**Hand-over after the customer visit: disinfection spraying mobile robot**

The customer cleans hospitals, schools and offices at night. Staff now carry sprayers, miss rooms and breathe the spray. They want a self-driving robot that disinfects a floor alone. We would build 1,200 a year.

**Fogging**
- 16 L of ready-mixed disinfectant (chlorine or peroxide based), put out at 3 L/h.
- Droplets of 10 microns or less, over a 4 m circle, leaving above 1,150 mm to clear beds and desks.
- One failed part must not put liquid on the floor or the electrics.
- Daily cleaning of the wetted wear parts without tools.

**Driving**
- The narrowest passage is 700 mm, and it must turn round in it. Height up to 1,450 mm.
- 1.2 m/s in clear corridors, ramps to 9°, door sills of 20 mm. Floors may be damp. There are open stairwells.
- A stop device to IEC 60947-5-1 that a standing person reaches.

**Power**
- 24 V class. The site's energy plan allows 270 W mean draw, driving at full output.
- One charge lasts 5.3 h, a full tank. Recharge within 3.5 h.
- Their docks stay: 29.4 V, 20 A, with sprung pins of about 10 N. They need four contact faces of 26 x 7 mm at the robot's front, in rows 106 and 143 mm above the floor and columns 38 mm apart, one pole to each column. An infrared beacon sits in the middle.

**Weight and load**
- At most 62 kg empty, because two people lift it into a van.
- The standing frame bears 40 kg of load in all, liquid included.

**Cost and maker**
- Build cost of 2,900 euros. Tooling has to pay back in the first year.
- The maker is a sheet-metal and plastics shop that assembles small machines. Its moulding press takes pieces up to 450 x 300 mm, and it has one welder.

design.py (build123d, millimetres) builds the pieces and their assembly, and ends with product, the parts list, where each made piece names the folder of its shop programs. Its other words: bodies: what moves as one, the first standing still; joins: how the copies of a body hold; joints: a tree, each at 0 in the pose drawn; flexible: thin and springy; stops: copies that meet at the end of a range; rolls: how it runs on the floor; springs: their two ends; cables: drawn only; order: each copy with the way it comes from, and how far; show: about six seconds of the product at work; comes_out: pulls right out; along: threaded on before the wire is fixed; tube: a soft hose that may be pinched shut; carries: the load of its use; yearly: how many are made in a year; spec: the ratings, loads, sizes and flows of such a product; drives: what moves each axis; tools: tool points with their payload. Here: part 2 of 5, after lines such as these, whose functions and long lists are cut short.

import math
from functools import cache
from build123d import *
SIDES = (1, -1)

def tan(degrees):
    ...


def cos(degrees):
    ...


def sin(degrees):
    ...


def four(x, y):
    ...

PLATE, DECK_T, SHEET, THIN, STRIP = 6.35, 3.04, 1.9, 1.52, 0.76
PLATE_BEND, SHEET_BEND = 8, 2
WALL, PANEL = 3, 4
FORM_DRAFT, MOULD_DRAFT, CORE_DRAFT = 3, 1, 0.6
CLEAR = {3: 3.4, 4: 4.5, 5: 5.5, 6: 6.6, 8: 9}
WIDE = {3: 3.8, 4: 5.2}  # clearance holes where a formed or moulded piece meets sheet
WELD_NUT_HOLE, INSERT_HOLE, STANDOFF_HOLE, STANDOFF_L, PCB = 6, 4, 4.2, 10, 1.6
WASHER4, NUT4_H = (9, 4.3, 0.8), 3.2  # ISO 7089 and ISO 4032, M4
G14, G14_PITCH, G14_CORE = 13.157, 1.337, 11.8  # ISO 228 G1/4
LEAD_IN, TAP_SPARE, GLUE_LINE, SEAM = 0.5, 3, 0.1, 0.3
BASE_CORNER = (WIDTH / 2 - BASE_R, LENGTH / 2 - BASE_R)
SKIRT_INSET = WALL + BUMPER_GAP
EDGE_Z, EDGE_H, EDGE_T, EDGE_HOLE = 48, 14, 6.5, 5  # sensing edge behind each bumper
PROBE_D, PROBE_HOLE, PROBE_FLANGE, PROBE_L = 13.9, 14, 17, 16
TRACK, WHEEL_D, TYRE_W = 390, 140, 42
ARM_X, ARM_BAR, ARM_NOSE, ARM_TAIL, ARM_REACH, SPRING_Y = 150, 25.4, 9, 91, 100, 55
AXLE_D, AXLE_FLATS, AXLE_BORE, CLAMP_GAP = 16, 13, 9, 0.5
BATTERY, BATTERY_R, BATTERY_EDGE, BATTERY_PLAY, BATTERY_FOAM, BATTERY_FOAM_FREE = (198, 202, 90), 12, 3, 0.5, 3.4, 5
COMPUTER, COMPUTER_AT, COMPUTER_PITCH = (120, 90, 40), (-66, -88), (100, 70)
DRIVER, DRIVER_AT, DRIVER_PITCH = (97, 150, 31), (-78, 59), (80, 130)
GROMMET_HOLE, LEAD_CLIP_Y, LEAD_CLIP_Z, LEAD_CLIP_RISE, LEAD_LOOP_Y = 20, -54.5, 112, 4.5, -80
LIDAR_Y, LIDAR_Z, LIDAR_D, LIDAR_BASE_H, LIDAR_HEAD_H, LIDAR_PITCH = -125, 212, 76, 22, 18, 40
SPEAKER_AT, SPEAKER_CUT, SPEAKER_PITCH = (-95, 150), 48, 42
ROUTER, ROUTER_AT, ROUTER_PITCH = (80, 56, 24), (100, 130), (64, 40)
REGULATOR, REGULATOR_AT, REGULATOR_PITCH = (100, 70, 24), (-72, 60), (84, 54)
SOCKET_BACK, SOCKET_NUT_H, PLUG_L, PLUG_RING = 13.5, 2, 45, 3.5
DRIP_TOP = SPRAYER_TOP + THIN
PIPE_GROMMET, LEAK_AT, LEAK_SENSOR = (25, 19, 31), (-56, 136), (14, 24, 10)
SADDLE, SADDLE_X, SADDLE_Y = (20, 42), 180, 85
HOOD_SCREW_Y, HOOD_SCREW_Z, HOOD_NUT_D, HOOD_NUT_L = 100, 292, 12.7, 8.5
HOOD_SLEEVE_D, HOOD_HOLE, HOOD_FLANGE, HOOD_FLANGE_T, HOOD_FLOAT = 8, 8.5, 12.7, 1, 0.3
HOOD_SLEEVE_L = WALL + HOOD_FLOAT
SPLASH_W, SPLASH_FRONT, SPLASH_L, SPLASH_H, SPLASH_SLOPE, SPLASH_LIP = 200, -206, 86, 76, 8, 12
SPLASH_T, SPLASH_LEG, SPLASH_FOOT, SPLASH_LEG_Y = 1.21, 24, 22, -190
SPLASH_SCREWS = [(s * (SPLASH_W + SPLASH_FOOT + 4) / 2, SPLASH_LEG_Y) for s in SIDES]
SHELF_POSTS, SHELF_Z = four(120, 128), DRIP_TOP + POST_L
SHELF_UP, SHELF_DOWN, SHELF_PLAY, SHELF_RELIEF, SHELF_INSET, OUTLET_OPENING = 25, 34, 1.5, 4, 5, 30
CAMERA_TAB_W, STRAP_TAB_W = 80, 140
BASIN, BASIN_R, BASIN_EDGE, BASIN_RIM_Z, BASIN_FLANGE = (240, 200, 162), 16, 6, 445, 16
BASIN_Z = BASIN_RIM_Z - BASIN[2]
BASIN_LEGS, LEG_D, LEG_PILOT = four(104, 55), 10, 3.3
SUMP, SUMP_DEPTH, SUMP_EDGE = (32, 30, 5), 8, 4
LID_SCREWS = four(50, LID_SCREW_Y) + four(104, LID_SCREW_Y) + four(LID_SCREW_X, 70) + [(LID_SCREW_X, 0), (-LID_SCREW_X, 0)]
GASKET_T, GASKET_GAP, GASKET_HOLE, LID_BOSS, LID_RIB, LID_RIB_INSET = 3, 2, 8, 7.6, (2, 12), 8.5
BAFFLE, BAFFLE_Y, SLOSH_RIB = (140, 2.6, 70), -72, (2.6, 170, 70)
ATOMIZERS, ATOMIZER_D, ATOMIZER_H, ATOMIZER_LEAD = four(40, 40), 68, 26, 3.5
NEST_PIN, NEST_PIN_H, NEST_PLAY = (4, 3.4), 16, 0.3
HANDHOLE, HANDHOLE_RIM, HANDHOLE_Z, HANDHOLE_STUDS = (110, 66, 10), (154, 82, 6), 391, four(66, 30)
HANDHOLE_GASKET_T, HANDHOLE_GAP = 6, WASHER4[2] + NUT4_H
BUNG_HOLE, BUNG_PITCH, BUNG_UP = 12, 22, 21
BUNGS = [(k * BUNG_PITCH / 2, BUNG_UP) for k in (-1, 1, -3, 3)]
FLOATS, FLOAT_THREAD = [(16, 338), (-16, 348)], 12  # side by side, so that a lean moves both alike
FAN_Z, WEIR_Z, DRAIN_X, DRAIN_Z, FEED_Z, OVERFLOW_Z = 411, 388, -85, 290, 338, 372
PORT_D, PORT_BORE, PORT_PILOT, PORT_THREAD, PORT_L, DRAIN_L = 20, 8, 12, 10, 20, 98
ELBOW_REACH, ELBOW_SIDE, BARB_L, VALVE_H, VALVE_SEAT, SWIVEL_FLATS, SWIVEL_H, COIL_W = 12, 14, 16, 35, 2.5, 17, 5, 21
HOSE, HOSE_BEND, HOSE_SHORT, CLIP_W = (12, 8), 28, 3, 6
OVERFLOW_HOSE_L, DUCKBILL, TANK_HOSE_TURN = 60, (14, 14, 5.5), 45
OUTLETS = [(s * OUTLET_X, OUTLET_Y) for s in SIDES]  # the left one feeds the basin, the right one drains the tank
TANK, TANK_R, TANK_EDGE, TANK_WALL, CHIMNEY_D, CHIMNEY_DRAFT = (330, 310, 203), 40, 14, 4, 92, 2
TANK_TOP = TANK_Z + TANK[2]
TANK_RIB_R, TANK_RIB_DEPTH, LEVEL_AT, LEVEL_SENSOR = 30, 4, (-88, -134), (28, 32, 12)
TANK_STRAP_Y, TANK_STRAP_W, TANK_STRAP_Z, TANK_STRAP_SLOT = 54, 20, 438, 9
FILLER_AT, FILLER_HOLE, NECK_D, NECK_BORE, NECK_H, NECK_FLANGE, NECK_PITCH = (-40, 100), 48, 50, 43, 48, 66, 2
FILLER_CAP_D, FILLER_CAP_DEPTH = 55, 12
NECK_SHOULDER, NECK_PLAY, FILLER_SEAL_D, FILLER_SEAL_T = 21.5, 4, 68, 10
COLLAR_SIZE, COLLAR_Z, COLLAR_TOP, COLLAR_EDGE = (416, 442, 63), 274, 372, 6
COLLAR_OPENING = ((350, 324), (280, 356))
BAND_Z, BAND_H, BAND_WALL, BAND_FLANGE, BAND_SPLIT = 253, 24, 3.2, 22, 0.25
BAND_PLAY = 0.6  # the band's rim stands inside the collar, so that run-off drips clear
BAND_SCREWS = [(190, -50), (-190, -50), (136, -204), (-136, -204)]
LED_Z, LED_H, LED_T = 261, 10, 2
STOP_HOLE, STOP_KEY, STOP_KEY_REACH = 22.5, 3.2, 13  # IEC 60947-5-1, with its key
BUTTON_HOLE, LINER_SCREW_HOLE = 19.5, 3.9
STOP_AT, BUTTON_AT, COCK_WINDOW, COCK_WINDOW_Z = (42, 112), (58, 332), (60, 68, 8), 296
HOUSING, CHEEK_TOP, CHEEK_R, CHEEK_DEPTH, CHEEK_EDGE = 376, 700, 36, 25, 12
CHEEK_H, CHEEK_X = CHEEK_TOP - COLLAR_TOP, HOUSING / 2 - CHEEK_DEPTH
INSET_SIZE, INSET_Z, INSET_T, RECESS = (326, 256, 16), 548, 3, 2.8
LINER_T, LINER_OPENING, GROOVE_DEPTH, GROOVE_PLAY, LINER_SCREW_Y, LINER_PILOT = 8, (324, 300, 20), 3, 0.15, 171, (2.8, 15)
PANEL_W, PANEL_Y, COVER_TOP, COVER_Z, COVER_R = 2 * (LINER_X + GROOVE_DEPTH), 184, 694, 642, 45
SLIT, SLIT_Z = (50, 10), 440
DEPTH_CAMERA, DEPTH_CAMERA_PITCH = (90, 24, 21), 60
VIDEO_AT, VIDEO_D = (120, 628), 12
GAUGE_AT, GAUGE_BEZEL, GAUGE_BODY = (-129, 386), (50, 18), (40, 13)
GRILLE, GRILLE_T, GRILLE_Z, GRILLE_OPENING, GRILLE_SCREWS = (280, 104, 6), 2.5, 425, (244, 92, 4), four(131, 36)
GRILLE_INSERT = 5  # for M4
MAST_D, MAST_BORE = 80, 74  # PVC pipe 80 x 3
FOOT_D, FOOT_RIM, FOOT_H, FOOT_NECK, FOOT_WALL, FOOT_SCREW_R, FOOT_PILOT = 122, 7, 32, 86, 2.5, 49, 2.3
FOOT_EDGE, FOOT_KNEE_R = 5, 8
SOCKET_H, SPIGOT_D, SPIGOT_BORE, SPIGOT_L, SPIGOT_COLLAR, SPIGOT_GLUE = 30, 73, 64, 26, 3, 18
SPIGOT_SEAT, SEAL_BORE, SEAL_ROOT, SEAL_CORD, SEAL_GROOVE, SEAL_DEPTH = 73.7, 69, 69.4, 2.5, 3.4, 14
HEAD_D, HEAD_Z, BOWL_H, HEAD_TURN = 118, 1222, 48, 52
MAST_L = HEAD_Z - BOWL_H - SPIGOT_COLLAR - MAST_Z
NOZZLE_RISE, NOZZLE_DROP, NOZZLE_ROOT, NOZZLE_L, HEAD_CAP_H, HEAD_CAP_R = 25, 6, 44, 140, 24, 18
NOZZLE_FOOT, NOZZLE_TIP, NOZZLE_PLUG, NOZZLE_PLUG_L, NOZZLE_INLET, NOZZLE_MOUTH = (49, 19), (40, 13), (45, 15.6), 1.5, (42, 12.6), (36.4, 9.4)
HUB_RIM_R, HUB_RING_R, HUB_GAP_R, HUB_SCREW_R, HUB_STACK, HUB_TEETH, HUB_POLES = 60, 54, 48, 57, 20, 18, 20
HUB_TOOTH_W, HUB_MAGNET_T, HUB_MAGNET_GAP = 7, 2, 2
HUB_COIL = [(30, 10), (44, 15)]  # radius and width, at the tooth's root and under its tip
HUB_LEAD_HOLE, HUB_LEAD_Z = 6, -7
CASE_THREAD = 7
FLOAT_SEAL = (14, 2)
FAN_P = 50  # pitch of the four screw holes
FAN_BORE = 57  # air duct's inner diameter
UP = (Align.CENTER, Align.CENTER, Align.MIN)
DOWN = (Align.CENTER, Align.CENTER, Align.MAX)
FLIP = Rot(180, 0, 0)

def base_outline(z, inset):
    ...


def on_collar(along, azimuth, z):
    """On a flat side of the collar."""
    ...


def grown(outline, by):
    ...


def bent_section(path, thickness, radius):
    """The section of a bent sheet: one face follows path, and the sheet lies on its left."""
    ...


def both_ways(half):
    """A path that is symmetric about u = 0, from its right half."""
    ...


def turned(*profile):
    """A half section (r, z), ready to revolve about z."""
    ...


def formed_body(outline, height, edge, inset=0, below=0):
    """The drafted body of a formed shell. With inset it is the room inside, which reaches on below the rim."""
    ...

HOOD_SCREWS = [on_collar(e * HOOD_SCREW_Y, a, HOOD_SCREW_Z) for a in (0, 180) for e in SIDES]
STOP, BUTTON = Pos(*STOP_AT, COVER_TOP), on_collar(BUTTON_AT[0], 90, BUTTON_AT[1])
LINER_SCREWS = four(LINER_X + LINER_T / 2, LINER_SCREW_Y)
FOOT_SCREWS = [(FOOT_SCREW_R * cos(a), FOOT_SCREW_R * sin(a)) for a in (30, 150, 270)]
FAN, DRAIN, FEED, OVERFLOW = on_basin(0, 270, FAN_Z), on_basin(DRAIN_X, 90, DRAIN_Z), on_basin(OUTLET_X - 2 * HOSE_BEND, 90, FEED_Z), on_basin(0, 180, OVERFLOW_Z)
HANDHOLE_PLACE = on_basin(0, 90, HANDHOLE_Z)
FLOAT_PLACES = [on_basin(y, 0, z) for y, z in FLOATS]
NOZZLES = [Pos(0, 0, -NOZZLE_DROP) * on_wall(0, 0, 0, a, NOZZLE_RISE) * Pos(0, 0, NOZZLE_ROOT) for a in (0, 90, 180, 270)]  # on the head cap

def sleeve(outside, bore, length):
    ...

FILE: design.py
def make_hood_nut():
    """TIG welded onto the tray's side, which closes it."""
    with BuildPart() as nut:
        Cylinder(HOOD_NUT_D / 2, HOOD_NUT_L, align=UP)
        chamfer(nut.edges().group_by(Axis.Z)[-1], LEAD_IN)
        Hole(4 / 2)  # M4
    return nut.part


def make_hood_sleeve():
    """The screw clamps it to the hood nut, and the collar hangs on it unsqueezed. Its flange lies on z = 0."""
    with BuildPart() as bush:
        Cylinder(HOOD_FLANGE / 2, HOOD_FLANGE_T, align=UP)
        Cylinder(HOOD_SLEEVE_D / 2, HOOD_SLEEVE_L, align=DOWN)
        chamfer(bush.edges().group_by(Axis.Z)[0], LEAD_IN)
        Hole(CLEAR[4] / 2)
    return bush.part


def make_splash_cover():
    """A roof over the fogger board, which sheds into the drip tray. The top of its front edge lies on the origin, and the roof runs along y."""
    side = SPLASH_W / 2
    roof = bent_section(both_ways([(side, 0), (side, -SPLASH_LIP)])[::-1], SPLASH_T, SHEET_BEND)
    leg = bent_section([(side - SPLASH_T, SPLASH_H - SPLASH_LIP), (side - SPLASH_T, 0), (side + SPLASH_FOOT, 0)], SPLASH_T, SHEET_BEND)
    foot = Rot(SPLASH_SLOPE, 0, 0) * Pos(0, -SPLASH_FRONT, -SPLASH_H)
    with BuildPart() as cover:
        with BuildSketch(Plane(foot * Pos(0, SPLASH_LEG_Y) * Plane.XZ.location)):
            add(leg)
        extrude(amount=SPLASH_LEG / 2, both=True)
        mirror(about=Plane.YZ)
        with BuildSketch(Plane.XZ):
            add(roof)
        extrude(amount=-SPLASH_L)
        with Locations(*[foot * Pos(x, y) for x, y in SPLASH_SCREWS]):
            Cylinder(CLEAR[4] / 2, 4 * SPLASH_T, mode=Mode.SUBTRACT)
    return cover.part


def make_shelf():
    """Flanges stand up on all four sides and stop the tank; tabs hang down for its straps and for the depth camera."""
    flange = lambda reach, rise: bent_section([(0, 0), (reach, 0), (reach, rise)], SHEET, SHEET_BEND)
    side_stop, end_stop = (flange(size / 2 + SHELF_PLAY + SHEET, SHELF_UP) for size in TANK[:2])
    strap_tab, camera_tab = (flange(size / 2 - SHEET, -SHELF_DOWN) for size in TANK[:2])
    end, side = (size / 2 - TANK_R for size in TANK[:2])  # half of the tank's flat walls
    flanges = [(90, end_stop, -end, end), (270, camera_tab, -CAMERA_TAB_W / 2, CAMERA_TAB_W / 2)]
    flanges += [(270, end_stop, s * (CAMERA_TAB_W / 2 + SHELF_RELIEF), s * end) for s in SIDES]
    flanges += [(azimuth, strap_tab, -STRAP_TAB_W / 2, STRAP_TAB_W / 2) for azimuth in (0, 180)]
    flanges += [(azimuth, side_stop, s * (STRAP_TAB_W / 2 + SHELF_RELIEF), s * side) for azimuth in (0, 180) for s in SIDES]
    with BuildPart() as shelf:
        with BuildSketch():
            Rectangle(TANK[0] - 2 * SHELF_INSET, TANK[1] - 2 * SHELF_INSET)
        extrude(amount=SHEET)
        for azimuth, section, start, stop in flanges:
            with BuildSketch(Plane(Rot(0, 0, azimuth) * Plane.XZ.offset(start).location)):
                add(section)
            extrude(amount=stop - start)
        with BuildSketch():
            for places, d in (([(0, 0)], CHIMNEY_D), ([LEVEL_AT], LEVEL_SENSOR[0] + 0.4), (OUTLETS, OUTLET_OPENING), (SHELF_POSTS, CLEAR[6])):
                with Locations(*places):
                    Circle(d / 2)
        extrude(amount=SHEET, mode=Mode.SUBTRACT)
        with BuildSketch(Plane.YZ):
            with Locations(*[(s * TANK_STRAP_Y, TANK_STRAP_Z - SHELF_Z) for s in SIDES]):
                Circle(WELD_NUT_HOLE / 2)
        extrude(amount=TANK[0], both=True, mode=Mode.SUBTRACT)
        with BuildSketch(Plane.XZ):
            with Locations(*[(s * DEPTH_CAMERA_PITCH / 2, SLIT_Z - SHELF_Z) for s in SIDES]):
                Circle(CLEAR[3] / 2)
        extrude(amount=TANK[1], mode=Mode.SUBTRACT)
    return shelf.part


def make_tank_strap():
    """Its origin lies on the tank's top."""
    drop = TANK_TOP - TANK_STRAP_Z
    hoop = bent_section(both_ways([(TANK[0] / 2, 0), (TANK[0] / 2, -drop - TANK_STRAP_W / 2)]), STRIP, TANK_EDGE)
    with BuildPart() as strap:
        with BuildSketch(Plane.XZ):
            add(hoop)
        extrude(amount=TANK_STRAP_W / 2, both=True)
        with BuildSketch(Plane.YZ):  # slots take up the tank's height
            with Locations((0, -drop)):
                SlotOverall(TANK_STRAP_SLOT, CLEAR[4], rotation=90)
        extrude(amount=TANK[0], both=True, mode=Mode.SUBTRACT)
    return strap.part


# ---------------------------------------------------------------- fogger
def tub_body(outline, depth, edge, inset=0, above=0):
    """The drafted body of a moulded tub whose rim lies on z = 0. With inset it is the room inside, which reaches on above the rim."""
    with BuildPart() as body:
        with BuildSketch(Plane.XY.offset(above)):
            RectangleRounded(*grown(outline, above * tan(MOULD_DRAFT) - inset))
        extrude(amount=above + depth, dir=(0, 0, -1), taper=MOULD_DRAFT)
        fillet(body.edges().group_by(Axis.Z)[0], edge)
    return body.part


BASIN_OUTLINE = (*BASIN[:2], BASIN_R)
BASIN_PORTS = [
    *((FAN * Pos(x, y), CLEAR[5]) for x, y in four(FAN_P / 2, FAN_P / 2)),
    *((HANDHOLE_PLACE * Pos(x, y), CLEAR[4]) for x, y in HANDHOLE_STUDS),
    *((place, PORT_PILOT) for place in (DRAIN, FEED, OVERFLOW)),
    *((place, FLOAT_THREAD + 0.3) for place in FLOAT_PLACES),
]


def basin_body(inset=0, above=0):
    """The tub, with a sump at the drain, whose bore lies level with the floor."""
    rim = BASIN_EDGE - BASIN[2]
    with BuildPart() as body:
        add(tub_body(BASIN_OUTLINE, BASIN[2] - inset, BASIN_EDGE - inset, inset, above))
        with Locations((DRAIN_X, (BASIN[1] - SUMP[1]) / 2 + rim * tan(MOULD_DRAFT), rim)):
            add(tub_body(SUMP, BASIN_EDGE + SUMP_DEPTH - inset, SUMP_EDGE - inset, inset, 1))
    return body.part


def basin_room():
    return basin_body(WALL, 1)


def air_inlet():
    """The fan's bore; its lower part is left standing as a weir against the wave on a ramp."""
    with BuildSketch() as inlet:
        Circle(FAN_BORE / 2)
        split(bisect_by=Plane.XZ.offset(FAN_Z - WEIR_Z), keep=Keep.BOTTOM)
        fillet(inlet.vertices().group_by(Axis.Y)[0], 8)
    return inlet.sketch


def make_basin(ports=True):
    """Its rim lies on z = 0. The ports in its walls are cut after moulding."""
    own, leg = Pos(0, 0, -BASIN_RIM_Z), BASIN_Z - DRIP_TOP
    with BuildPart() as basin:
        add(basin_body())
        with BuildSketch():
            RectangleRounded(*grown(BASIN_OUTLINE, BASIN_FLANGE))
            with Locations(*LID_SCREWS):
                Circle(CLEAR[4] / 2, mode=Mode.SUBTRACT)
        extrude(amount=-WALL)
        add(basin_room(), mode=Mode.SUBTRACT)
        with Locations(*[Pos(x, y, -BASIN[2] - leg) for x, y in BASIN_LEGS]):
            Cone(LEG_D / 2 - leg * tan(MOULD_DRAFT), LEG_D / 2, leg, align=UP)
            Cone(LEG_PILOT / 2 + 0.1, LEG_PILOT / 2 - 0.1, leg - 1, align=UP, mode=Mode.SUBTRACT)
        with Locations(*[(x, y, WALL - BASIN[2]) for x, y in ATOMIZERS]):  # each atomizer stands between four pins, and lifts out
            with PolarLocations((ATOMIZER_D + NEST_PIN[0]) / 2 + NEST_PLAY, 4, start_angle=45):
                Cone(NEST_PIN[0] / 2, NEST_PIN[1] / 2, NEST_PIN_H, align=UP)
        with BuildSketch(Plane.XY.offset(WALL - BASIN[2])):  # a rib halves the wave that runs toward the overflow
            Rectangle(*SLOSH_RIB[:2])
        extrude(amount=SLOSH_RIB[2], taper=CORE_DRAFT)
        if ports:
            with BuildSketch(Plane(own * FAN)):
                add(air_inlet())
            extrude(amount=WALL + 1, both=True, mode=Mode.SUBTRACT)
            with BuildSketch(Plane(own * HANDHOLE_PLACE)):  # above the liquid; a hand reaches discs and floats here, and takes the atomizers out
                RectangleRounded(*HANDHOLE)
            extrude(amount=WALL + 1, both=True, mode=Mode.SUBTRACT)
            for place, d in BASIN_PORTS:
                with Locations(own * place):
                    Cylinder(d / 2, 2 * WALL + 2, mode=Mode.SUBTRACT)
    return basin.part


def make_basin_gasket():
    with BuildPart() as gasket:
        with BuildSketch():
            RectangleRounded(*grown(BASIN_OUTLINE, BASIN_FLANGE))
            RectangleRounded(*grown(BASIN_OUTLINE, -WALL + 0.5), mode=Mode.SUBTRACT)
            with Locations(*LID_SCREWS):
                Circle(GASKET_HOLE / 2, mode=Mode.SUBTRACT)
        extrude(amount=GASKET_T)  # squeezed to GASKET_GAP
    return gasket.part


def handhole_ring(thickness, stud_hole):
    with BuildPart() as ring:
        with BuildSketch():
            RectangleRounded(*HANDHOLE_RIM)
            RectangleRounded(*HANDHOLE, mode=Mode.SUBTRACT)
            with Locations(*HANDHOLE_STUDS):
                Circle(stud_hole / 2, mode=Mode.SUBTRACT)
        extrude(amount=thickness)
    return ring.part


def make_handhole_frame():
    """It backs the basin's wall against the gasket, and is bedded in silicone with its four studs."""
    return handhole_ring(DECK_T, CLEAR[4])


def make_handhole_gasket():
    """Squeezed to HANDHOLE_GAP, where the cover meets the nuts of the studs."""
    return handhole_ring(HANDHOLE_GASKET_T, WASHER4[0] + 0.5)


def make_handhole_cover():
    with BuildPart() as cover:
        with BuildSketch():
            RectangleRounded(*HANDHOLE_RIM)
            for places, d in ((HANDHOLE_STUDS, WIDE[4]), (BUNGS, BUNG_HOLE)):
                with Locations(*places):
                    Circle(d / 2, mode=Mode.SUBTRACT)
        extrude(amount=DECK_T)
    return cover.part


SOCKET_THROAT = MAST_BORE / 2 - SOCKET_H * tan(CORE_DRAFT)


def make_basin_lid():
    top = WALL + SOCKET_H
    with BuildPart() as lid:
        with BuildSketch():
            RectangleRounded(*grown(BASIN_OUTLINE, BASIN_FLANGE))
            Circle(SOCKET_THROAT, mode=Mode.SUBTRACT)
        extrude(amount=WALL)
        with Locations(*LID_SCREWS):  # the screws clamp through bosses, which set the gasket's squeeze
            Cylinder(LID_BOSS / 2, GASKET_GAP, align=DOWN)
            Hole(CLEAR[4] / 2)
        for inset, taper, mode in ((LID_RIB_INSET, CORE_DRAFT, Mode.ADD), (LID_RIB_INSET + LID_RIB[0], -CORE_DRAFT, Mode.SUBTRACT)):  # a rib stiffens the edge
            with BuildSketch():
                RectangleRounded(*grown(BASIN_OUTLINE, -inset))
            extrude(amount=LID_RIB[1], dir=(0, 0, -1), taper=taper, mode=mode)
        revolve(turned((SOCKET_THROAT, WALL), (MAST_D / 2 + SOCKET_H * tan(CORE_DRAFT), WALL), (MAST_D / 2, top), (MAST_BORE / 2 + 1, top), (MAST_BORE / 2, top - 2)), Axis.Z)  # the mast's socket
        with BuildSketch():  # the baffle turns the fan's air down onto the liquid
            with Locations((0, BAFFLE_Y)):
                Rectangle(*BAFFLE[:2])
        extrude(amount=BAFFLE[2], dir=(0, 0, -1), taper=CORE_DRAFT)
    return lid.part


def port_boss(length):
    """Spin welded into a wall that lies below z = 0."""
    with BuildPart() as boss:
        Cylinder(PORT_D / 2, length, align=UP)
        Cylinder(PORT_PILOT / 2 - 0.05, WALL, align=DOWN)
        Hole(PORT_BORE / 2)
        with Locations((0, 0, length)):
            Cylinder(G14 / 2, PORT_THREAD, align=DOWN, mode=Mode.SUBTRACT)  # G1/4
            Cylinder(G14_CORE / 2, PORT_THREAD + TAP_SPARE, align=DOWN, mode=Mode.SUBTRACT)
    return boss.part


def make_feed_port():
    return port_boss(PORT_L)


def make_drain_pipe():
    return port_boss(DRAIN_L)


def make_tank_outlet():
    return port_boss(PORT_L)


@cache
def tank_body(inset=0):
    with BuildPart() as body:
        with BuildSketch(Plane.XY.offset(inset)):
            RectangleRounded(*grown((*TANK[:2], TANK_R), -inset))
        extrude(amount=TANK[2] - 2 * inset)
        waist, half = CHIMNEY_D / 2 + inset, TANK[2] / 2
        with Locations(Pos(0, 0, half), Pos(0, 0, half) * FLIP):  # the chimney widens both ways from the mould's parting
            Cone(waist, waist + half * tan(CHIMNEY_DRAFT), half, align=UP, mode=Mode.SUBTRACT)
        rims = body.edges().group_by(Axis.Z)
        fillet(rims[0] + rims[-1], TANK_EDGE - inset)
        with BuildSketch(Plane.XZ):  # grooves stiffen top and bottom; the lower ones straddle the shelf screws
            with Locations(*[(x, z) for x, _ in SHELF_POSTS[:2] for z in (TANK_RIB_DEPTH - TANK_RIB_R, TANK[2] - TANK_RIB_DEPTH + TANK_RIB_R)]):
                Circle(TANK_RIB_R + inset)
        extrude(amount=TANK[1], both=True, mode=Mode.SUBTRACT)
    return body.part


def make_tank():
    with BuildPart() as tank:
        add(tank_body())
        add(tank_body(TANK_WALL), mode=Mode.SUBTRACT)
        with Locations((*FILLER_AT, TANK[2])):
            Cylinder(FILLER_HOLE / 2, 3 * TANK_WALL, mode=Mode.SUBTRACT)
        with Locations(*OUTLETS):
            Cylinder(PORT_PILOT / 2, 3 * TANK_WALL, mode=Mode.SUBTRACT)
    return tank.part


def make_filler_neck():
    """Spin welded into the tank; its flange lies on z = 0. Its shoulder presses the seal against the top cover, and its top carries the cap's thread, M50 x 2."""
    r, bore, pilot = NECK_D / 2, NECK_BORE / 2, FILLER_HOLE / 2 - 0.1
    with BuildPart() as neck:
        revolve(turned((bore, -WALL), (pilot, -WALL), (pilot, 0), (NECK_FLANGE / 2, 0), (NECK_FLANGE / 2, NECK_SHOULDER), (r, NECK_SHOULDER), (r, NECK_H - 1), (r - 1, NECK_H), (bore, NECK_H)), Axis.Z)
    return neck.part


def make_filler_seal():
    """It keeps a spill outside the hood, and is squeezed to the gap between the neck's shoulder and the cover."""
    return sleeve(FILLER_SEAL_D, NECK_D + 0.5, FILLER_SEAL_T)


# ---------------------------------------------------------------- light band, collar and housing
BAND_OUTLINE = grown(COLLAR_SIZE, -WALL - BAND_PLAY)


def band_room(above=1):
    return tub_body(BAND_OUTLINE, BAND_H - WALL, 0.5, BAND_WALL, above)


def make_light_band():
    """Half of the ring; its rim lies on z = 0."""
    with BuildPart() as band:
        add(tub_body(BAND_OUTLINE, BAND_H, 3))
        add(band_room(), mode=Mode.SUBTRACT)
        with BuildSketch():
            RectangleRounded(*grown(BAND_OUTLINE, -BAND_FLANGE))
            with Locations(*BAND_SCREWS):
                Circle(WIDE[3] / 2)
        extrude(amount=-BAND_H, mode=Mode.SUBTRACT)
        split(bisect_by=Plane.XZ.offset(BAND_SPLIT))
    return band.part


def collar_body(inset=0, below=0):
    return formed_body(COLLAR_SIZE, COLLAR_TOP - COLLAR_Z, COLLAR_EDGE, inset, below)


def collar_opening():
    with BuildSketch() as opening:
        for size in COLLAR_OPENING:
            RectangleRounded(*size, 5)
    return opening.sketch


def make_collar():
    own = Pos(0, 0, -COLLAR_Z)
    with BuildPart() as collar:
        add(collar_body())
        add(collar_body(WALL, 1), mode=Mode.SUBTRACT)
        with BuildSketch(Plane.XY.offset(COLLAR_TOP - COLLAR_Z)):
            add(collar_opening())
            with Locations(*LINER_SCREWS):
                Circle(LINER_SCREW_HOLE / 2)
        extrude(amount=-2 * WALL, mode=Mode.SUBTRACT)
        for places, d in ((HOOD_SCREWS, HOOD_HOLE), ([BUTTON], BUTTON_HOLE)):
            with Locations(*[own * place for place in places]):
                Cylinder(d / 2, 4 * WALL, mode=Mode.SUBTRACT)
        with BuildSketch(Plane(own * on_collar(DRAIN_X, 90, COCK_WINDOW_Z))):  # open at the rim, to go down over the drain cock
            RectangleRounded(*COCK_WINDOW)
        extrude(amount=2 * WALL, both=True, mode=Mode.SUBTRACT)
    return collar.part


def cheek_body(inset=0, below=0):
    """It lies on its rim, with its lower end on y = 0, and runs on past that end."""
    ramp = inset * tan(22.5)
    with BuildPart() as body:
        with Locations((0, CHEEK_H / 2 - CHEEK_R)):
            add(formed_body((HOUSING, CHEEK_H + 2 * CHEEK_R, CHEEK_R), CHEEK_DEPTH, CHEEK_EDGE, inset, below))
        with BuildSketch(Plane.XY.offset(CHEEK_DEPTH - inset)):  # recess for the inset
            with Locations((0, INSET_Z - COLLAR_TOP)):
                RectangleRounded(*grown(INSET_SIZE, RECESS + SEAM + ramp))
        extrude(amount=RECESS, dir=(0, 0, -1), taper=45, mode=Mode.SUBTRACT)
    return body.part


def make_cheek():
    with BuildPart() as cheek:
        add(cheek_body())
        add(cheek_body(WALL, 1), mode=Mode.SUBTRACT)
        split(bisect_by=Plane.XZ.offset(-SEAM), keep=Keep.BOTTOM)
    return cheek.part


def make_side_inset():
    with BuildPart() as inset:
        with BuildSketch():
            RectangleRounded(*INSET_SIZE)
        extrude(amount=INSET_T)
    return inset.part


def liner_outline():
    with BuildSketch() as outline:
        Rectangle(HOUSING, CHEEK_H, align=(Align.CENTER, Align.MIN))
        fillet(outline.vertices().group_by(Axis.Y)[-1], CHEEK_R)
        RectangleRounded(LINER_OPENING[0], 2 * LINER_OPENING[1], LINER_OPENING[2], mode=Mode.SUBTRACT)
    return outline.sketch


def liner_groove(run_out=0):
    y, top = PANEL_Y - PANEL - GROOVE_PLAY, COVER_TOP - PANEL - GROOVE_PLAY - COLLAR_TOP
    return bent_section(both_ways([(y, top), (y, -run_out)]), PANEL + 2 * GROOVE_PLAY, COVER_R - PANEL - GROOVE_PLAY)


def make_cheek_liner():
    """A horseshoe that closes the cheek; the groove in its underside houses front panel, top cover and rear panel."""
    with BuildPart() as liner:
        extrude(liner_outline(), amount=LINER_T)
        extrude(liner_groove(), amount=GROOVE_DEPTH, dir=(0, 0, 1), mode=Mode.SUBTRACT)
        with Locations(*[Location((s * LINER_SCREW_Y, 0, LINER_T / 2), (-90, 0, 0)) for s in SIDES]):
            Cylinder(LINER_PILOT[0] / 2, LINER_PILOT[1], align=UP, mode=Mode.SUBTRACT)
    return liner.part

def make_front_panel():
    """Its inner face lies on z = 0, its lower edge on y = 0."""
    with BuildPart() as panel:
        with BuildSketch():
            Rectangle(PANEL_W, COVER_Z - COLLAR_TOP, align=(Align.CENTER, Align.MIN))
            with Locations((0, SLIT_Z - COLLAR_TOP)):
                SlotOverall(SLIT[0] + SEAM, SLIT[1] + SEAM, mode=Mode.SUBTRACT)
            with Locations((VIDEO_AT[0], VIDEO_AT[1] - COLLAR_TOP)):
                Circle((VIDEO_D + SEAM) / 2, mode=Mode.SUBTRACT)
            with Locations((GAUGE_AT[0], GAUGE_AT[1] - COLLAR_TOP)):
                Rectangle(GAUGE_BODY[0] + 0.4, GAUGE_BODY[1] + 0.4, mode=Mode.SUBTRACT)
        extrude(amount=PANEL)
    return panel.part


def make_camera_window():
    with BuildPart() as window:
        with BuildSketch():
            SlotOverall(*SLIT)
        extrude(amount=PANEL)
    return window.part


def make_rear_panel():
    with BuildPart() as panel:
        with BuildSketch():
            Rectangle(PANEL_W, COVER_Z - COLLAR_TOP, align=(Align.CENTER, Align.MIN))
            with Locations((0, GRILLE_Z - COLLAR_TOP)):
                RectangleRounded(*GRILLE_OPENING, mode=Mode.SUBTRACT)
                with Locations(*GRILLE_SCREWS):
                    Circle(GRILLE_INSERT / 2, mode=Mode.SUBTRACT)
        extrude(amount=PANEL)
    return panel.part


def make_grille():
    """The fan breathes through it, and it is the door to cocks, valves and handhole."""
    with BuildPart() as grille:
        with BuildSketch():
            RectangleRounded(*GRILLE)
        extrude(amount=GRILLE_T, taper=MOULD_DRAFT)
        with BuildSketch(Plane.XY.offset(GRILLE_T)):
            with GridLocations(47, 8, 5, 10):
                SlotOverall(43, 4.5)
        extrude(amount=GRILLE_T, dir=(0, 0, -1), taper=3, mode=Mode.SUBTRACT)
        with Locations(*GRILLE_SCREWS):
            Hole(WIDE[4] / 2)
        with BuildSketch():  # a lip locates it in the panel
            RectangleRounded(*grown(GRILLE_OPENING, -0.3))
            RectangleRounded(*grown(GRILLE_OPENING, -1.9), mode=Mode.SUBTRACT)
        extrude(amount=-WALL)
    return grille.part


def make_top_cover():
    """Its underside lies on z = 0."""
    saddle = bent_section(both_ways([(PANEL_Y - PANEL, 0), (PANEL_Y - PANEL, COVER_Z - COVER_TOP + PANEL)]), PANEL, COVER_R - PANEL)
    with BuildPart() as cover:
        with BuildSketch(Plane.YZ):
            add(saddle)
        extrude(amount=PANEL_W / 2, both=True)
        Hole(MAST_D / 2 + 1)
        with Locations(FILLER_AT):
            Hole(NECK_D / 2 + NECK_PLAY)
        with BuildSketch():
            with Locations(STOP_AT):
                Circle(STOP_HOLE / 2)
                RectangleRounded(STOP_KEY, STOP_KEY_REACH, 0.5, align=(Align.CENTER, Align.MIN))
        extrude(amount=PANEL, mode=Mode.SUBTRACT)
        with Locations(*FOOT_SCREWS):
            Hole(WIDE[3] / 2)
    return cover.part


# ---------------------------------------------------------------- mast and head
def make_mast_foot():
    r, neck, guide, knee = FOOT_D / 2, FOOT_NECK / 2, MAST_D / 2 + 0.3, FOOT_H - 7
    with BuildPart() as foot:
        revolve(turned((r - FOOT_WALL, 0), (r, 0), (r - 0.15, FOOT_RIM), (neck + 0.5, knee), (neck, FOOT_H), (guide, FOOT_H), (guide + 0.15, knee - 0.5), (r - 0.2 - FOOT_WALL, FOOT_RIM - 1)), Axis.Z)
        for z, radius in ((FOOT_RIM, FOOT_EDGE), (FOOT_RIM - 1, FOOT_EDGE - FOOT_WALL), (knee, FOOT_KNEE_R)):  # the rim is rounded inside too
            fillet(foot.edges().filter_by(GeomType.CIRCLE).filter_by(lambda e: abs(e.arc_center.Z - z) < 0.01), radius)
        with BuildPart() as bosses:
            with Locations(*FOOT_SCREWS):
                Cone(2.8, 3.2, knee, align=UP)
            Cone(r + FOOT_RIM - 2.5, neck - 1, knee, align=UP, mode=Mode.INTERSECT)
        with Locations(*FOOT_SCREWS):
            Cone(FOOT_PILOT / 2 + 0.05, FOOT_PILOT / 2 - 0.1, 15, align=UP, mode=Mode.SUBTRACT)
    return foot.part


def make_mast():
    return sleeve(MAST_D, MAST_BORE, MAST_L)


def make_mast_spigot():
    """The collar's face that bears on the socket lies on z = 0."""
    r, glue, top = SPIGOT_D / 2, SPIGOT_SEAT / 2, SPIGOT_COLLAR + SPIGOT_GLUE
    with BuildPart() as spigot:
        revolve(turned((SPIGOT_BORE / 2, -SPIGOT_L), (r - 1, -SPIGOT_L), (r, 1 - SPIGOT_L), (r, 0), (MAST_D / 2, 0), (MAST_D / 2, SPIGOT_COLLAR), (glue, SPIGOT_COLLAR), (glue, top - 1), (glue - 1, top), (SPIGOT_BORE / 2, top)), Axis.Z)
        with BuildSketch(Plane.XY.offset(-SEAL_DEPTH)):
            Circle(MAST_D / 2)
            Circle(SEAL_ROOT / 2, mode=Mode.SUBTRACT)
        extrude(amount=SEAL_GROOVE / 2, both=True, mode=Mode.SUBTRACT)
    return spigot.part


def make_head_bowl():
    """Its rim lies on z = 0; the socket opens downward."""
    r, throat = HEAD_D / 2, SOCKET_H - BOWL_H
    with BuildPart() as bowl:
        revolve(turned((MAST_BORE / 2 + 1, -BOWL_H), (MAST_D / 2, -BOWL_H), (MAST_D / 2 + 0.3, throat - 2), (r - 0.1, -4), (r, 0), (r - WALL, 0), (r - WALL - 0.1, -2.5), (SOCKET_THROAT, throat), (MAST_BORE / 2, 2 - BOWL_H)), Axis.Z)
        fillet(bowl.edges().filter_by(GeomType.CIRCLE).filter_by(lambda e: abs(e.arc_center.Z - throat + 2) < 0.01), 5)
        fillet(bowl.edges().filter_by(GeomType.CIRCLE).filter_by(lambda e: abs(e.arc_center.Z + 4) < 0.01), 3)
    return bowl.part


def head_turret(inset=0):
    """Four faces, each square to a nozzle."""
    z = WALL if not inset else 0
    half = (NOZZLE_ROOT - inset - (z + NOZZLE_DROP) * sin(NOZZLE_RISE)) / cos(NOZZLE_RISE)
    with BuildPart() as turret:
        with BuildSketch(Plane.XY.offset(z)):
            RectangleRounded(2 * half, 2 * half, HEAD_CAP_R + (WALL - z) * tan(NOZZLE_RISE) - inset / cos(NOZZLE_RISE))
        extrude(amount=HEAD_CAP_H - inset - z, taper=NOZZLE_RISE)
        fillet(turret.edges().group_by(Axis.Z)[-1], 3.5 - inset)
    return turret.part


def nozzle_seat(place, reach=2 * WALL):
    """It runs level through its face of the turret, for the mould's slide."""
    out = Plane(place).z_dir
    level = Vector(out.X, out.Y).normalized()
    with BuildPart() as seat:
        with BuildSketch(Plane(Pos(level * -2 * WALL) * place)):
            SlotOverall(NOZZLE_PLUG[0] + 0.2, NOZZLE_PLUG[1] + 0.2)
        extrude(amount=2 * WALL + reach, dir=level)
    return seat.part


def make_head_cap():
    with BuildPart() as cap:
        Cylinder(HEAD_D / 2, WALL, align=UP)
        fillet(cap.edges().group_by(Axis.Z)[-1], 2)
        add(head_turret())
        with BuildSketch():  # a lip locates it in the bowl
            Circle(HEAD_D / 2 - WALL - 0.2)
            Circle(HEAD_D / 2 - WALL - 1.7, mode=Mode.SUBTRACT)
        extrude(amount=-1.5)
        add(head_turret(WALL), mode=Mode.SUBTRACT)
        for place in NOZZLES:
            add(nozzle_seat(place), mode=Mode.SUBTRACT)
    return cap.part


def nozzle_passage():
    with BuildPart() as passage:
        for z, size in ((-NOZZLE_PLUG_L, NOZZLE_INLET), (NOZZLE_L, NOZZLE_MOUTH)):
            with BuildSketch(Plane.XY.offset(z)):
                SlotOverall(*size)
        loft()
    return passage.part


def make_nozzle():
    """A flat duct along z, with its shoulder on z = 0."""
    with BuildPart() as nozzle:
        for z, size in ((0, NOZZLE_FOOT), (NOZZLE_L, NOZZLE_TIP)):
            with BuildSketch(Plane.XY.offset(z)):
                SlotOverall(*size)
        loft()
        with BuildSketch():
            SlotOverall(*NOZZLE_PLUG)
        extrude(amount=NOZZLE_PLUG_L, dir=(0, 0, -1), taper=NOZZLE_RISE)
        add(nozzle_passage(), mode=Mode.SUBTRACT)
    return nozzle.part


# ---------------------------------------------------------------- bought: hub motor, 5.5 inch outer rotor; z points outboard from the tyre's middle
def make_hub_axle():
    shoulder, end = ARM_X + ARM_BAR / 2 - TRACK / 2, ARM_X - ARM_BAR / 2 - 4 - TRACK / 2
    with BuildPart() as axle:
        revolve(turned((0, end), (AXLE_D / 2 - 0.5, end), (AXLE_D / 2, end + 0.5), (AXLE_D / 2, shoulder), (8.5, shoulder), (8.5, -14), (10.5, -14), (10.5, 8), (7.5, 8), (7.5, 9), (6, 9), (6, 16.5), (0, 16.5)), Axis.Z)
        with Locations(*[(0, s * (AXLE_FLATS / 2 + 2), shoulder) for s in SIDES]):
            Box(AXLE_D, 4, shoulder - end, align=DOWN, mode=Mode.SUBTRACT)
        with Locations((0, 0, -6)):
            Cylinder(AXLE_BORE / 2, -end, align=DOWN, mode=Mode.SUBTRACT)  # the cable runs here
        with Locations(Location((0, 0, HUB_LEAD_Z), (0, 90, 0))):
            Cylinder(HUB_LEAD_HOLE / 2, AXLE_D, align=UP, mode=Mode.SUBTRACT)  # and out to windings and encoder
    return axle.part


def make_hub_stator():
    with BuildPart() as core:
        with BuildSketch():
            Circle(HUB_GAP_R - 0.5)
            Circle(HUB_GAP_R - 3, mode=Mode.SUBTRACT)
            with PolarLocations(HUB_GAP_R - 2, HUB_TEETH, start_angle=180 / HUB_TEETH):
                Rectangle(5, 2.5, mode=Mode.SUBTRACT)
            with PolarLocations(36, HUB_TEETH):
                Rectangle(22, HUB_TOOTH_W)
            Circle(28)
            Circle(10.5, mode=Mode.SUBTRACT)
        extrude(amount=HUB_STACK / 2, both=True)
        with Locations(Pos(0, 0, 3), Pos(0, 0, -3) * FLIP):
            Cylinder(22, HUB_STACK, align=UP, mode=Mode.SUBTRACT)
    return core.part


def make_hub_windings():
    with BuildPart() as coil:
        for r, width in HUB_COIL:
            with BuildSketch(Plane.YZ.offset(r)):
                RectangleRounded(width, HUB_STACK + 8, 4)
        loft(ruled=True)
        Box(2 * HUB_GAP_R, HUB_TOOTH_W, HUB_STACK, mode=Mode.SUBTRACT)
    with BuildPart() as windings:
        with PolarLocations(0, HUB_TEETH):
            add(coil.part)
    return windings.part


def make_hub_encoder():
    with BuildPart() as encoder:
        with BuildSketch(Plane.XY.offset(-HUB_STACK / 2)):
            Circle(26)
            Circle(12, mode=Mode.SUBTRACT)
        extrude(amount=-PCB)
        with Locations((21, 0, -HUB_STACK / 2 - PCB)):
            Box(5, 5, 1.2, align=DOWN)
    return encoder.part


def make_hub_magnets():
    with BuildPart() as ring:
        with BuildSketch():
            Circle(HUB_RING_R)
            Circle(HUB_GAP_R, mode=Mode.SUBTRACT)
            with PolarLocations(HUB_GAP_R, HUB_POLES):
                Rectangle(2 * HUB_MAGNET_T, HUB_MAGNET_GAP, mode=Mode.SUBTRACT)
        extrude(amount=HUB_STACK / 2 + 1, both=True)
    return ring.part


def make_hub_drum():
    side = TYRE_W / 2
    with BuildPart() as drum:
        revolve(turned((HUB_RING_R, -17), (HUB_RIM_R, -17), (HUB_RIM_R, side), (HUB_RIM_R - 8, side), (HUB_RIM_R - 10, side - 1), (22, side - 1), (20, side + 1), (0, side + 1), (0, 18), (12.5, 18), (12.5, 17), (14, 17), (14, 9), (18, 9), (20, 17), (HUB_RING_R, 17)), Axis.Z)
        with Locations((0, 0, -17)):
            with PolarLocations(HUB_SCREW_R, 6):
                Cylinder(3 / 2, 8, align=UP, mode=Mode.SUBTRACT)
    return drum.part


def make_hub_cover():
    side = TYRE_W / 2
    with BuildPart() as cover:
        revolve(turned((15, -25.5), (21, -25.5), (24, -side), (HUB_RIM_R, -side), (HUB_RIM_R, -17), (HUB_RING_R, -17), (HUB_RING_R, -15.5), (HUB_RING_R - 3, -15.5), (HUB_RING_R - 4, -18), (22, -18), (21, -14), (17.5, -14), (17.5, -24), (15, -24)), Axis.Z)
        with Locations((0, 0, -side)):
            with PolarLocations(HUB_SCREW_R, 6):  # its six screws, drawn in one with it
                Cylinder(2.7, 2, align=DOWN)
                Cylinder(3 / 2, 10, align=UP)
    return cover.part


def make_hub_inner_rings():
    """Of a 6003 in the cover and a 6001 in the drum."""
    with BuildPart() as rings:
        for z, bore, outside, width in ((-24, 17, 22.8, 10), (9, 12, 17.1, 8)):
            with Locations((0, 0, z)):
                add(sleeve(outside, bore, width))
    return rings.part


def make_hub_outer_rings():
    with BuildPart() as rings:
        for z, bore, outside, width in ((-24, 22.9, 35, 10), (9, 17.2, 28, 8)):
            with Locations((0, 0, z)):
                add(sleeve(outside, bore, width))
    return rings.part


def make_hub_tyre():
    with BuildPart() as tyre:
        Cylinder(WHEEL_D / 2, TYRE_W)
        fillet(tyre.edges().filter_by(GeomType.CIRCLE), 6)
        Hole(HUB_RIM_R)
        with Locations((0, 0, -7), (0, 0, 7)):
            Torus(WHEEL_D / 2, 1.5, mode=Mode.SUBTRACT)
    return tyre.part


# ---------------------------------------------------------------- bought: electrics
def tapped_case(size, pitch):
    """A case that stands on z = 0, with four M3 holes in its underside."""
    with BuildPart() as case:
        with BuildSketch():
            RectangleRounded(*size[:2], 4)
        extrude(amount=size[2])
        with GridLocations(*pitch, 2, 2):
            Cylinder(3 / 2, CASE_THREAD, align=UP, mode=Mode.SUBTRACT)
    return case.part


def make_battery():
    with BuildPart() as battery:
        with BuildSketch():
            RectangleRounded(*BATTERY[:2], BATTERY_R)
        extrude(amount=BATTERY[2])
        fillet(battery.edges().filter_by(Plane.XY), BATTERY_EDGE)
    return battery.part


def make_computer():
    with BuildPart() as computer:
        add(tapped_case(COMPUTER, COMPUTER_PITCH))
        with Locations((-14, 0, COMPUTER[2])):
            with GridLocations(7, 0, 11, 1):  # cooling fins
                Box(4, COMPUTER[1], 9, align=DOWN, mode=Mode.SUBTRACT)
        with Locations((COMPUTER[0] / 2 - 16, 0, COMPUTER[2])):
            with GridLocations(0, 12, 1, 7):  # sockets
                Box(13, 6, 1, align=DOWN, mode=Mode.SUBTRACT)
    return computer.part


def make_servo_driver():
    with BuildPart() as driver:
        add(tapped_case(DRIVER, DRIVER_PITCH))
        with Locations((0, 0, DRIVER[2])):
            with GridLocations(0, 9, 1, 8):  # vents
                Box(50, 3, 1.5, align=DOWN, mode=Mode.SUBTRACT)
            with GridLocations(0, DRIVER[1] - 30, 1, 2):  # terminal strips
                Box(76, 12, 4, align=UP)
    return driver.part


def make_router():
    return tapped_case(ROUTER, ROUTER_PITCH)


def make_regulator():
    return tapped_case(REGULATOR, REGULATOR_PITCH)


def make_lidar_base():
    with BuildPart() as base:
        Cylinder(LIDAR_D / 2, LIDAR_BASE_H, align=UP)
        Cylinder(6, LIDAR_BASE_H + 8, align=UP)  # spindle
        with GridLocations(LIDAR_PITCH, LIDAR_PITCH, 2, 2):
            Cylinder(3 / 2, CASE_THREAD, align=UP, mode=Mode.SUBTRACT)
    return base.part


def make_lidar_head():
    with BuildPart() as head:
        with Locations((0, 0, LIDAR_BASE_H + 0.2)):
            Cylinder(LIDAR_D / 2 - 2, LIDAR_HEAD_H, align=UP)
            fillet(head.edges().group_by(Axis.Z)[-1], 3)
            Cylinder(6.05, 8, align=UP, mode=Mode.SUBTRACT)
        with Locations(*[Location((s * 12, -LIDAR_D / 2, LIDAR_BASE_H + LIDAR_HEAD_H / 2), (90, 0, 0)) for s in SIDES]):
            Cylinder(4.5, 20, mode=Mode.SUBTRACT)  # laser and receiver
    return head.part


def make_speaker():
    with BuildPart() as speaker:
        with BuildSketch():
            RectangleRounded(52, 52, 5)
            with GridLocations(SPEAKER_PITCH, SPEAKER_PITCH, 2, 2):
                Circle(CLEAR[3] / 2, mode=Mode.SUBTRACT)
        extrude(amount=1)
        revolve(turned((0, 0), (23, 0), (19, -18), (20, -18), (20, -32), (0, -32)), Axis.Z)
        revolve(turned((0, 1), (0, -9), (8, -12), (21, 1)), Axis.Z, mode=Mode.SUBTRACT)  # cone
    return speaker.part


def make_probe():
    """A sonar probe, a cliff sensor or the docking eye; its flange lies on z = 0."""
    with BuildPart() as probe:
        Cylinder(PROBE_FLANGE / 2, 1.5, align=UP)
        chamfer(probe.edges().group_by(Axis.Z)[-1], 1)
        Cylinder(PROBE_D / 2, PROBE_L, align=DOWN)
    return probe.part


def make_sensing_edge():
    """It follows the skirt across one end and round both corners."""
    with BuildPart() as edge:
        for inset, mode in ((SKIRT_INSET - EDGE_T, Mode.ADD), (SKIRT_INSET, Mode.SUBTRACT)):
            with BuildSketch():
                RectangleRounded(*base_outline(EDGE_Z, inset))
            extrude(amount=EDGE_H, taper=FORM_DRAFT, mode=mode)
        split(bisect_by=Plane.XZ.offset(BASE_CORNER[1] + 10))
    return edge.part


def make_led_strip():
    """It lines one half of the light band; its origin is the band's."""
    with BuildPart() as strip:
        top = LED_Z + LED_H - BAND_Z - BAND_H
        for inset, mode in ((BAND_WALL, Mode.ADD), (BAND_WALL + LED_T, Mode.SUBTRACT)):
            with BuildSketch(Plane.XY.offset(top)):
                RectangleRounded(*grown(BAND_OUTLINE, top * tan(MOULD_DRAFT) - inset))
            extrude(amount=LED_H, dir=(0, 0, -1), taper=MOULD_DRAFT, mode=mode)
        split(bisect_by=Plane.XZ.offset(3))
    return strip.part


def make_depth_camera():
    """Its back lies on z = 0."""
    with BuildPart() as camera:
        with BuildSketch():
            RectangleRounded(*DEPTH_CAMERA[:2], 8)
        extrude(amount=DEPTH_CAMERA[2])
        with GridLocations(DEPTH_CAMERA_PITCH, 0, 2, 1):
            Cylinder(3 / 2, CASE_THREAD, align=UP, mode=Mode.SUBTRACT)
        with Locations((0, 0, DEPTH_CAMERA[2])):
            with GridLocations(17, 0, 3, 1):
                Cylinder(3.5, 1, align=DOWN, mode=Mode.SUBTRACT)
    return camera.part


def make_video_camera():
    with BuildPart() as camera:
        Box(24, 24, 10, align=DOWN)
        Cylinder(VIDEO_D / 2, PANEL + 0.5, align=UP)
        with Locations((0, 0, PANEL + 0.5)):
            Cone(2, 4, 1, align=DOWN, mode=Mode.SUBTRACT)
    return camera.part


def make_gauge():
    with BuildPart() as gauge:
        with BuildSketch():
            RectangleRounded(*GAUGE_BEZEL, 3)
        extrude(amount=1.5)
        Box(*GAUGE_BODY, 12, align=DOWN)
    return gauge.part


def make_level_sensor():
    """Its face looks up through the shelf, whose underside lies on z = 0."""
    with BuildPart() as sensor:
        Cylinder(LEVEL_SENSOR[0] / 2, SHEET - 0.2, align=UP)
        Cylinder(LEVEL_SENSOR[1] / 2, LEVEL_SENSOR[2], align=DOWN)
        fillet(sensor.edges().group_by(Axis.Z)[0], 3)
    return sensor.part


def make_leak_sensor():
    """It sticks to z = 0, and its prism looks at the floor under its rear end."""
    with BuildPart() as sensor:
        Box(*LEAK_SENSOR, align=UP)
        fillet(sensor.edges().filter_by(Axis.Z), 2)
        with Locations((0, LEAK_SENSOR[1] / 2, 0)):
            Box(LEAK_SENSOR[0], LEAK_SENSOR[1] / 2, 1, align=UP, mode=Mode.SUBTRACT)
    return sensor.part


def make_socket():
    """GX20; the panel's back lies on z = 0."""
    with BuildPart() as socket:
        revolve(turned((0, -SOCKET_BACK), (6.5, -SOCKET_BACK), (6.5, -8.5), (10, -8.5), (10, -2.5), (12, -2.5), (12, 0), (10, 0), (10, 13), (8.5, 13), (8.5, 1), (0, 1)), Axis.Z)
    return socket.part


def make_plug():
    """GX20, with its screwed ring and its cable clamp; its front end lies on z = 0."""
    with BuildPart() as plug:
        revolve(turned((0, 0), (8.35, 0), (8.35, 12), (10, 12), (10, PLUG_RING), (11.75, PLUG_RING), (11.75, 15.6), (10.5, 15.6), (10.5, 34), (7, 37), (7, PLUG_L), (0, PLUG_L)), Axis.Z)
        with Locations((0, 0, PLUG_L - 3.5)):
            Box(21, 5, 5)
    return plug.part


def make_grommet(panel, hole=GROMMET_HOLE, bore=15, outside=25, flange=2):
    """The panel lies from z = 0 down."""
    with BuildPart() as grommet:
        with Locations((0, 0, flange / 2), (0, 0, -panel - flange / 2)):
            Cylinder(outside / 2, flange)
        fillet(grommet.edges().filter_by(GeomType.CIRCLE), 0.4 * flange)
        Cylinder(hole / 2, panel, align=DOWN)
        Hole(bore / 2)
        fillet(grommet.edges().filter_by(GeomType.CIRCLE).filter_by(lambda e: abs(e.radius - bore / 2) < 0.01), 0.2 * flange)
    return grommet.part


def make_lead_clip(d, rise):
    """It sticks to z = 0, and the lead or hose runs along y."""
    with BuildPart() as clip:
        Box(16, 16, 1.2, align=UP)
        with BuildSketch(Plane.XZ):
            with Locations((0, rise)):
                Circle(d / 2 + 1.3)
                Circle(d / 2 + 0.05, mode=Mode.SUBTRACT)
                Rectangle(d - 1.6, d, align=(Align.CENTER, Align.MIN), mode=Mode.SUBTRACT)
        extrude(amount=4, both=True)
    return clip.part


def make_wire_saddle():
    """It sticks to z = 0, and the leads run along y."""
    with BuildPart() as saddle:
        Box(SADDLE[0] + 4, 19, 2, align=UP)
        with BuildSketch(Plane.XZ):
            with Locations((0, SADDLE[1] / 2 + 2)):
                RectangleRounded(SADDLE[0] + 3, SADDLE[1] + 3, 3)
                RectangleRounded(*SADDLE, 1.5, mode=Mode.SUBTRACT)
                Rectangle(1, SADDLE[1], align=(Align.CENTER, Align.MIN), mode=Mode.SUBTRACT)
        extrude(amount=2.5, both=True)
    return saddle.part


# ---------------------------------------------------------------- bought: wet parts
def seal_groove(bore, cord):
    """The section of a face groove above z = 0 that squeezes an O-ring by a fifth."""
    return turned((bore / 2, 0), (bore / 2 + 1.35 * cord, 0), (bore / 2 + 1.35 * cord, 0.8 * cord), (bore / 2, 0.8 * cord))


def make_atomizer():
    with BuildPart() as atomizer:
        Cylinder(ATOMIZER_D / 2, ATOMIZER_H, align=UP)
        fillet(atomizer.edges().group_by(Axis.Z)[-1], 3)
        with Locations((0, 0, ATOMIZER_H)):
            with PolarLocations(16, 3):  # 20 mm ceramic discs in threaded rings
                Cone(8, 11, 4, align=DOWN, mode=Mode.SUBTRACT)
    return atomizer.part


def make_bung():
    """Slit along one side to go round its lead, simplified. Its flange lies on z = 0."""
    r, bore = BUNG_HOLE / 2, ATOMIZER_LEAD / 2
    with BuildPart() as bung:
        revolve(turned((bore, -7), (r - 0.5, -7), (r + 0.4, -4), (r + 0.4, 0), (r + 2, 0), (r + 2, 3), (bore, 3)), Axis.Z)
    return bung.part


def make_float_switch():
    """Its flange lies on z = 0, inside the wall."""
    with BuildPart() as switch:
        Cylinder(11, 4, align=UP)
        Cylinder(FLOAT_THREAD / 2, 14, align=DOWN)
        revolve(seal_groove(*FLOAT_SEAL), Axis.Z, mode=Mode.SUBTRACT)
        Cylinder(4, 50, align=UP)
        with Locations((0, 3, 18)):
            Box(14, 13, 32, align=UP)  # float
    return switch.part


def barb():
    """A tail for 8 mm hose, from z = 0 up."""
    return turned((0, 0), (4, 0), (4, BARB_L - 5), (4.4, BARB_L - 5), (3.8, BARB_L), (0, BARB_L))


def swivel_stud():
    """G1/4, with an O-ring in its shoulder, simplified. It is screwed home by its hexagon, which stands on z = 0; the fitting turns on it."""
    with BuildPart() as stud:
        Cylinder(G14 / 2, 9, align=DOWN)
        with BuildSketch():
            RegularPolygon(SWIVEL_FLATS / 2, 6, major_radius=False)
        extrude(amount=SWIVEL_H)
    return stud.part


def solenoid_valve():
    """It hangs from its inlet, whose shoulder lies on z = 0, and its coil points along y."""
    with BuildPart() as valve:
        with Locations(FLIP):
            add(swivel_stud())
        with Locations((0, 0, -SWIVEL_H)):
            Box(22, 24, VALVE_H - SWIVEL_H, align=DOWN)
        with BuildSketch(Plane.XZ.offset(-12)):  # coil
            with Locations((0, -(VALVE_H + SWIVEL_H) / 2)):
                RectangleRounded(COIL_W, 24, 3)
        extrude(amount=-30)
    return valve.part


def make_guard_valve():
    with BuildPart() as valve:
        add(solenoid_valve())
        with Locations((0, 0, -VALVE_H)):
            Cylinder(G14 / 2, PORT_THREAD, align=UP, mode=Mode.SUBTRACT)  # G1/4
        Hole(VALVE_SEAT / 2)  # shut without current, but drawn open
    return valve.part


def make_feed_valve():
    with BuildPart() as valve:
        add(solenoid_valve())
        with Locations(Pos(0, 0, -VALVE_H) * FLIP):
            add(revolve(barb(), Axis.Z, mode=Mode.PRIVATE))
        Hole(VALVE_SEAT / 2)  # shut without current, but drawn open
    return valve.part


def make_duckbill():
    """Its shoulder lies on z = 0. It lets liquid out of the overflow and keeps the fog in."""
    with BuildPart() as valve:
        revolve(barb(), Axis.Z)
        Cylinder(DUCKBILL[0] / 2, DUCKBILL[1], align=DOWN)
        Hole(DUCKBILL[2] / 2)  # its lips are drawn open
    return valve.part


def make_elbow():
    """Its shoulder lies on z = 0, and its tail points along y."""
    with BuildPart() as elbow:
        add(swivel_stud())
        Box(ELBOW_SIDE, ELBOW_SIDE, ELBOW_REACH + 6, align=UP)
        with Locations(Location((0, ELBOW_SIDE / 2, ELBOW_REACH), (-90, 0, 0))):
            add(revolve(barb(), Axis.Z, mode=Mode.PRIVATE))
        with Locations((0, 0, ELBOW_REACH + 3)):
            Cylinder(3, 30, align=DOWN, mode=Mode.SUBTRACT)
        with Locations(Location((0, 0, ELBOW_REACH), (-90, 0, 0))):
            Cylinder(2.9, 30, align=UP, mode=Mode.SUBTRACT)
    return elbow.part


def make_hose(*corners):
    """Straight runs from corner to corner, joined by bends."""
    with BuildPart() as hose:
        with BuildLine() as way:
            FilletPolyline(*corners, radius=HOSE_BEND - 1)
        with BuildSketch(Plane(corners[0], z_dir=Vector(corners[1]) - Vector(corners[0]))):
            Circle(HOSE[0] / 2)
            Circle(HOSE[1] / 2, mode=Mode.SUBTRACT)
        sweep(path=way.line)
    return hose.part


def make_filler_cap():
    """Its ceiling lies on z = 0."""
    r = FILLER_CAP_D / 2
    with BuildPart() as cap:
        revolve(turned((0, 0), (NECK_D / 2, 0), (NECK_D / 2, -FILLER_CAP_DEPTH), (r + 0.25, -FILLER_CAP_DEPTH), (r, 1.5), (r - 1, 2.5), (0, 2.5)), Axis.Z)
        with Locations((0, 0, -FILLER_CAP_DEPTH)):
            with PolarLocations(r, 18):  # grip ribs
                Cone(1.3, 1, FILLER_CAP_DEPTH + 1, align=UP)
        Hole(1)  # vent
    return cap.part


def make_strainer():
    """Its rim lies on z = 0."""
    with BuildPart() as strainer:
        revolve(turned((20, 1), (NECK_D / 2 - 1.5, 1), (NECK_D / 2 - 1.5, 0), (21, 0), (19, -60), (0, -60), (0, -59), (18, -59)), Axis.Z)
        with Locations((0, 0, -34)):
            with PolarLocations(20, 36):
                Box(8, 0.3, 40, mode=Mode.SUBTRACT)
    return strainer.part


def make_o_ring(bore, cord):
    with BuildPart() as ring:
        Torus((bore + cord) / 2, cord / 2)
    return ring.part


# ---------------------------------------------------------------- bought: fasteners
def make_button_screw(d, length):
    """ISO 7380."""
    head, high, key = {3: (5.7, 1.65, 2), 4: (7.6, 2.2, 2.5), 5: (9.5, 2.75, 3), 6: (10.5, 3.3, 4), 8: (14, 4.4, 5)}[d]
    with BuildPart() as screw:
        revolve(turned((0, -length), (0.4 * d, -length), (d / 2, 0.1 * d - length), (d / 2, 0), (head / 2, 0), (head / 2, 0.15 * high), (0.42 * head, 0.55 * high), (0.65 * key, high), (0, high)), Axis.Z)
        with BuildSketch(Plane.XY.offset(high)):
            RegularPolygon(key / 2, 6, major_radius=False)
        extrude(amount=-0.6 * high, mode=Mode.SUBTRACT)
    return screw.part


def make_cap_screw(d, length):
    """ISO 4762."""
    head, key = {4: (7, 3), 6: (10, 5)}[d]
    with BuildPart() as screw:
        Cylinder(head / 2, d, align=UP)
        Cylinder(d / 2, length, align=DOWN)
        ends = screw.edges().filter_by(GeomType.CIRCLE).sort_by(Axis.Z)
        chamfer([ends[0], ends[-1]], 0.1 * d)
        with BuildSketch(Plane.XY.offset(d)):
            RegularPolygon(key / 2, 6, major_radius=False)
        extrude(amount=-0.55 * d, mode=Mode.SUBTRACT)
    return screw.part


def make_sunk_screw(d, length):
    """ISO 10642; the top of its head lies on z = 0."""
    head, key = 2.24 * d, 0.6 * d
    with BuildPart() as screw:
        revolve(turned((0, -length), (0.4 * d, -length), (d / 2, 0.1 * d - length), (d / 2, (d - head) / 2), (head / 2, 0), (0, 0)), Axis.Z)
        with BuildSketch():
            RegularPolygon(key / 2, 6, major_radius=False)
        extrude(amount=-0.4 * d, mode=Mode.SUBTRACT)
    return screw.part


def make_insert(d, outside, length):
    with BuildPart() as insert:
        Cylinder(outside / 2, length, align=DOWN)
        Hole(d / 2)
    return insert.part


def make_thumb_screw():
    """DIN 653, M4 x 8."""
    with BuildPart() as screw:
        Cylinder(16 / 2, 3.5, align=UP)
        Cylinder(4 / 2, 8, align=DOWN)
        chamfer(screw.edges().filter_by(GeomType.CIRCLE).sort_by(SortBy.RADIUS)[-2:] + screw.edges().group_by(Axis.Z)[0], 0.4)
        with PolarLocations(16 / 2, 46):  # straight knurl
            Box(0.6, 0.6, 3.5, rotation=(0, 0, 45), align=UP, mode=Mode.SUBTRACT)
    return screw.part


def make_tapping_screw(d, length):
    head, high = 1.9 * d, 0.83 * d
    with BuildPart() as screw:
        revolve(turned((0, -length), (0.1 * d, -length), (d / 2, 0.8 * d - length), (d / 2, 0), (head / 2, 0), (head / 2, 0.55 * high), (0.33 * head, high), (0, high)), Axis.Z)
        with Locations((0, 0, high)):
            with PolarLocations(0, 2, angular_range=180):
                Box(d, 0.2 * d, high, mode=Mode.SUBTRACT)
    return screw.part


def make_nut(d, flats, high, collar=0):
    with BuildPart() as nut:
        with BuildSketch():
            RegularPolygon(flats / 2, 6, major_radius=False)
        extrude(amount=high)
        if collar:  # for the nylon insert
            Cone(0.48 * flats, 0.42 * flats, high + collar, align=UP)
        Hole(d / 2)
    return nut.part


def make_knurled_nut():
    """M4; its collar stands on z = 0."""
    with BuildPart() as nut:
        revolve(turned((2, 0), (4, 0), (4, 5.2), (8, 5.2), (8, 9.2), (2, 9.2)), Axis.Z)
    return nut.part


def make_weld_nut():
    """DIN 929, M4."""
    with BuildPart() as nut:
        add(make_nut(4, 9, 3.5))
        Cylinder(WELD_NUT_HOLE / 2 - 0.05, 0.65, align=DOWN)
        Hole(4 / 2)
    return nut.part
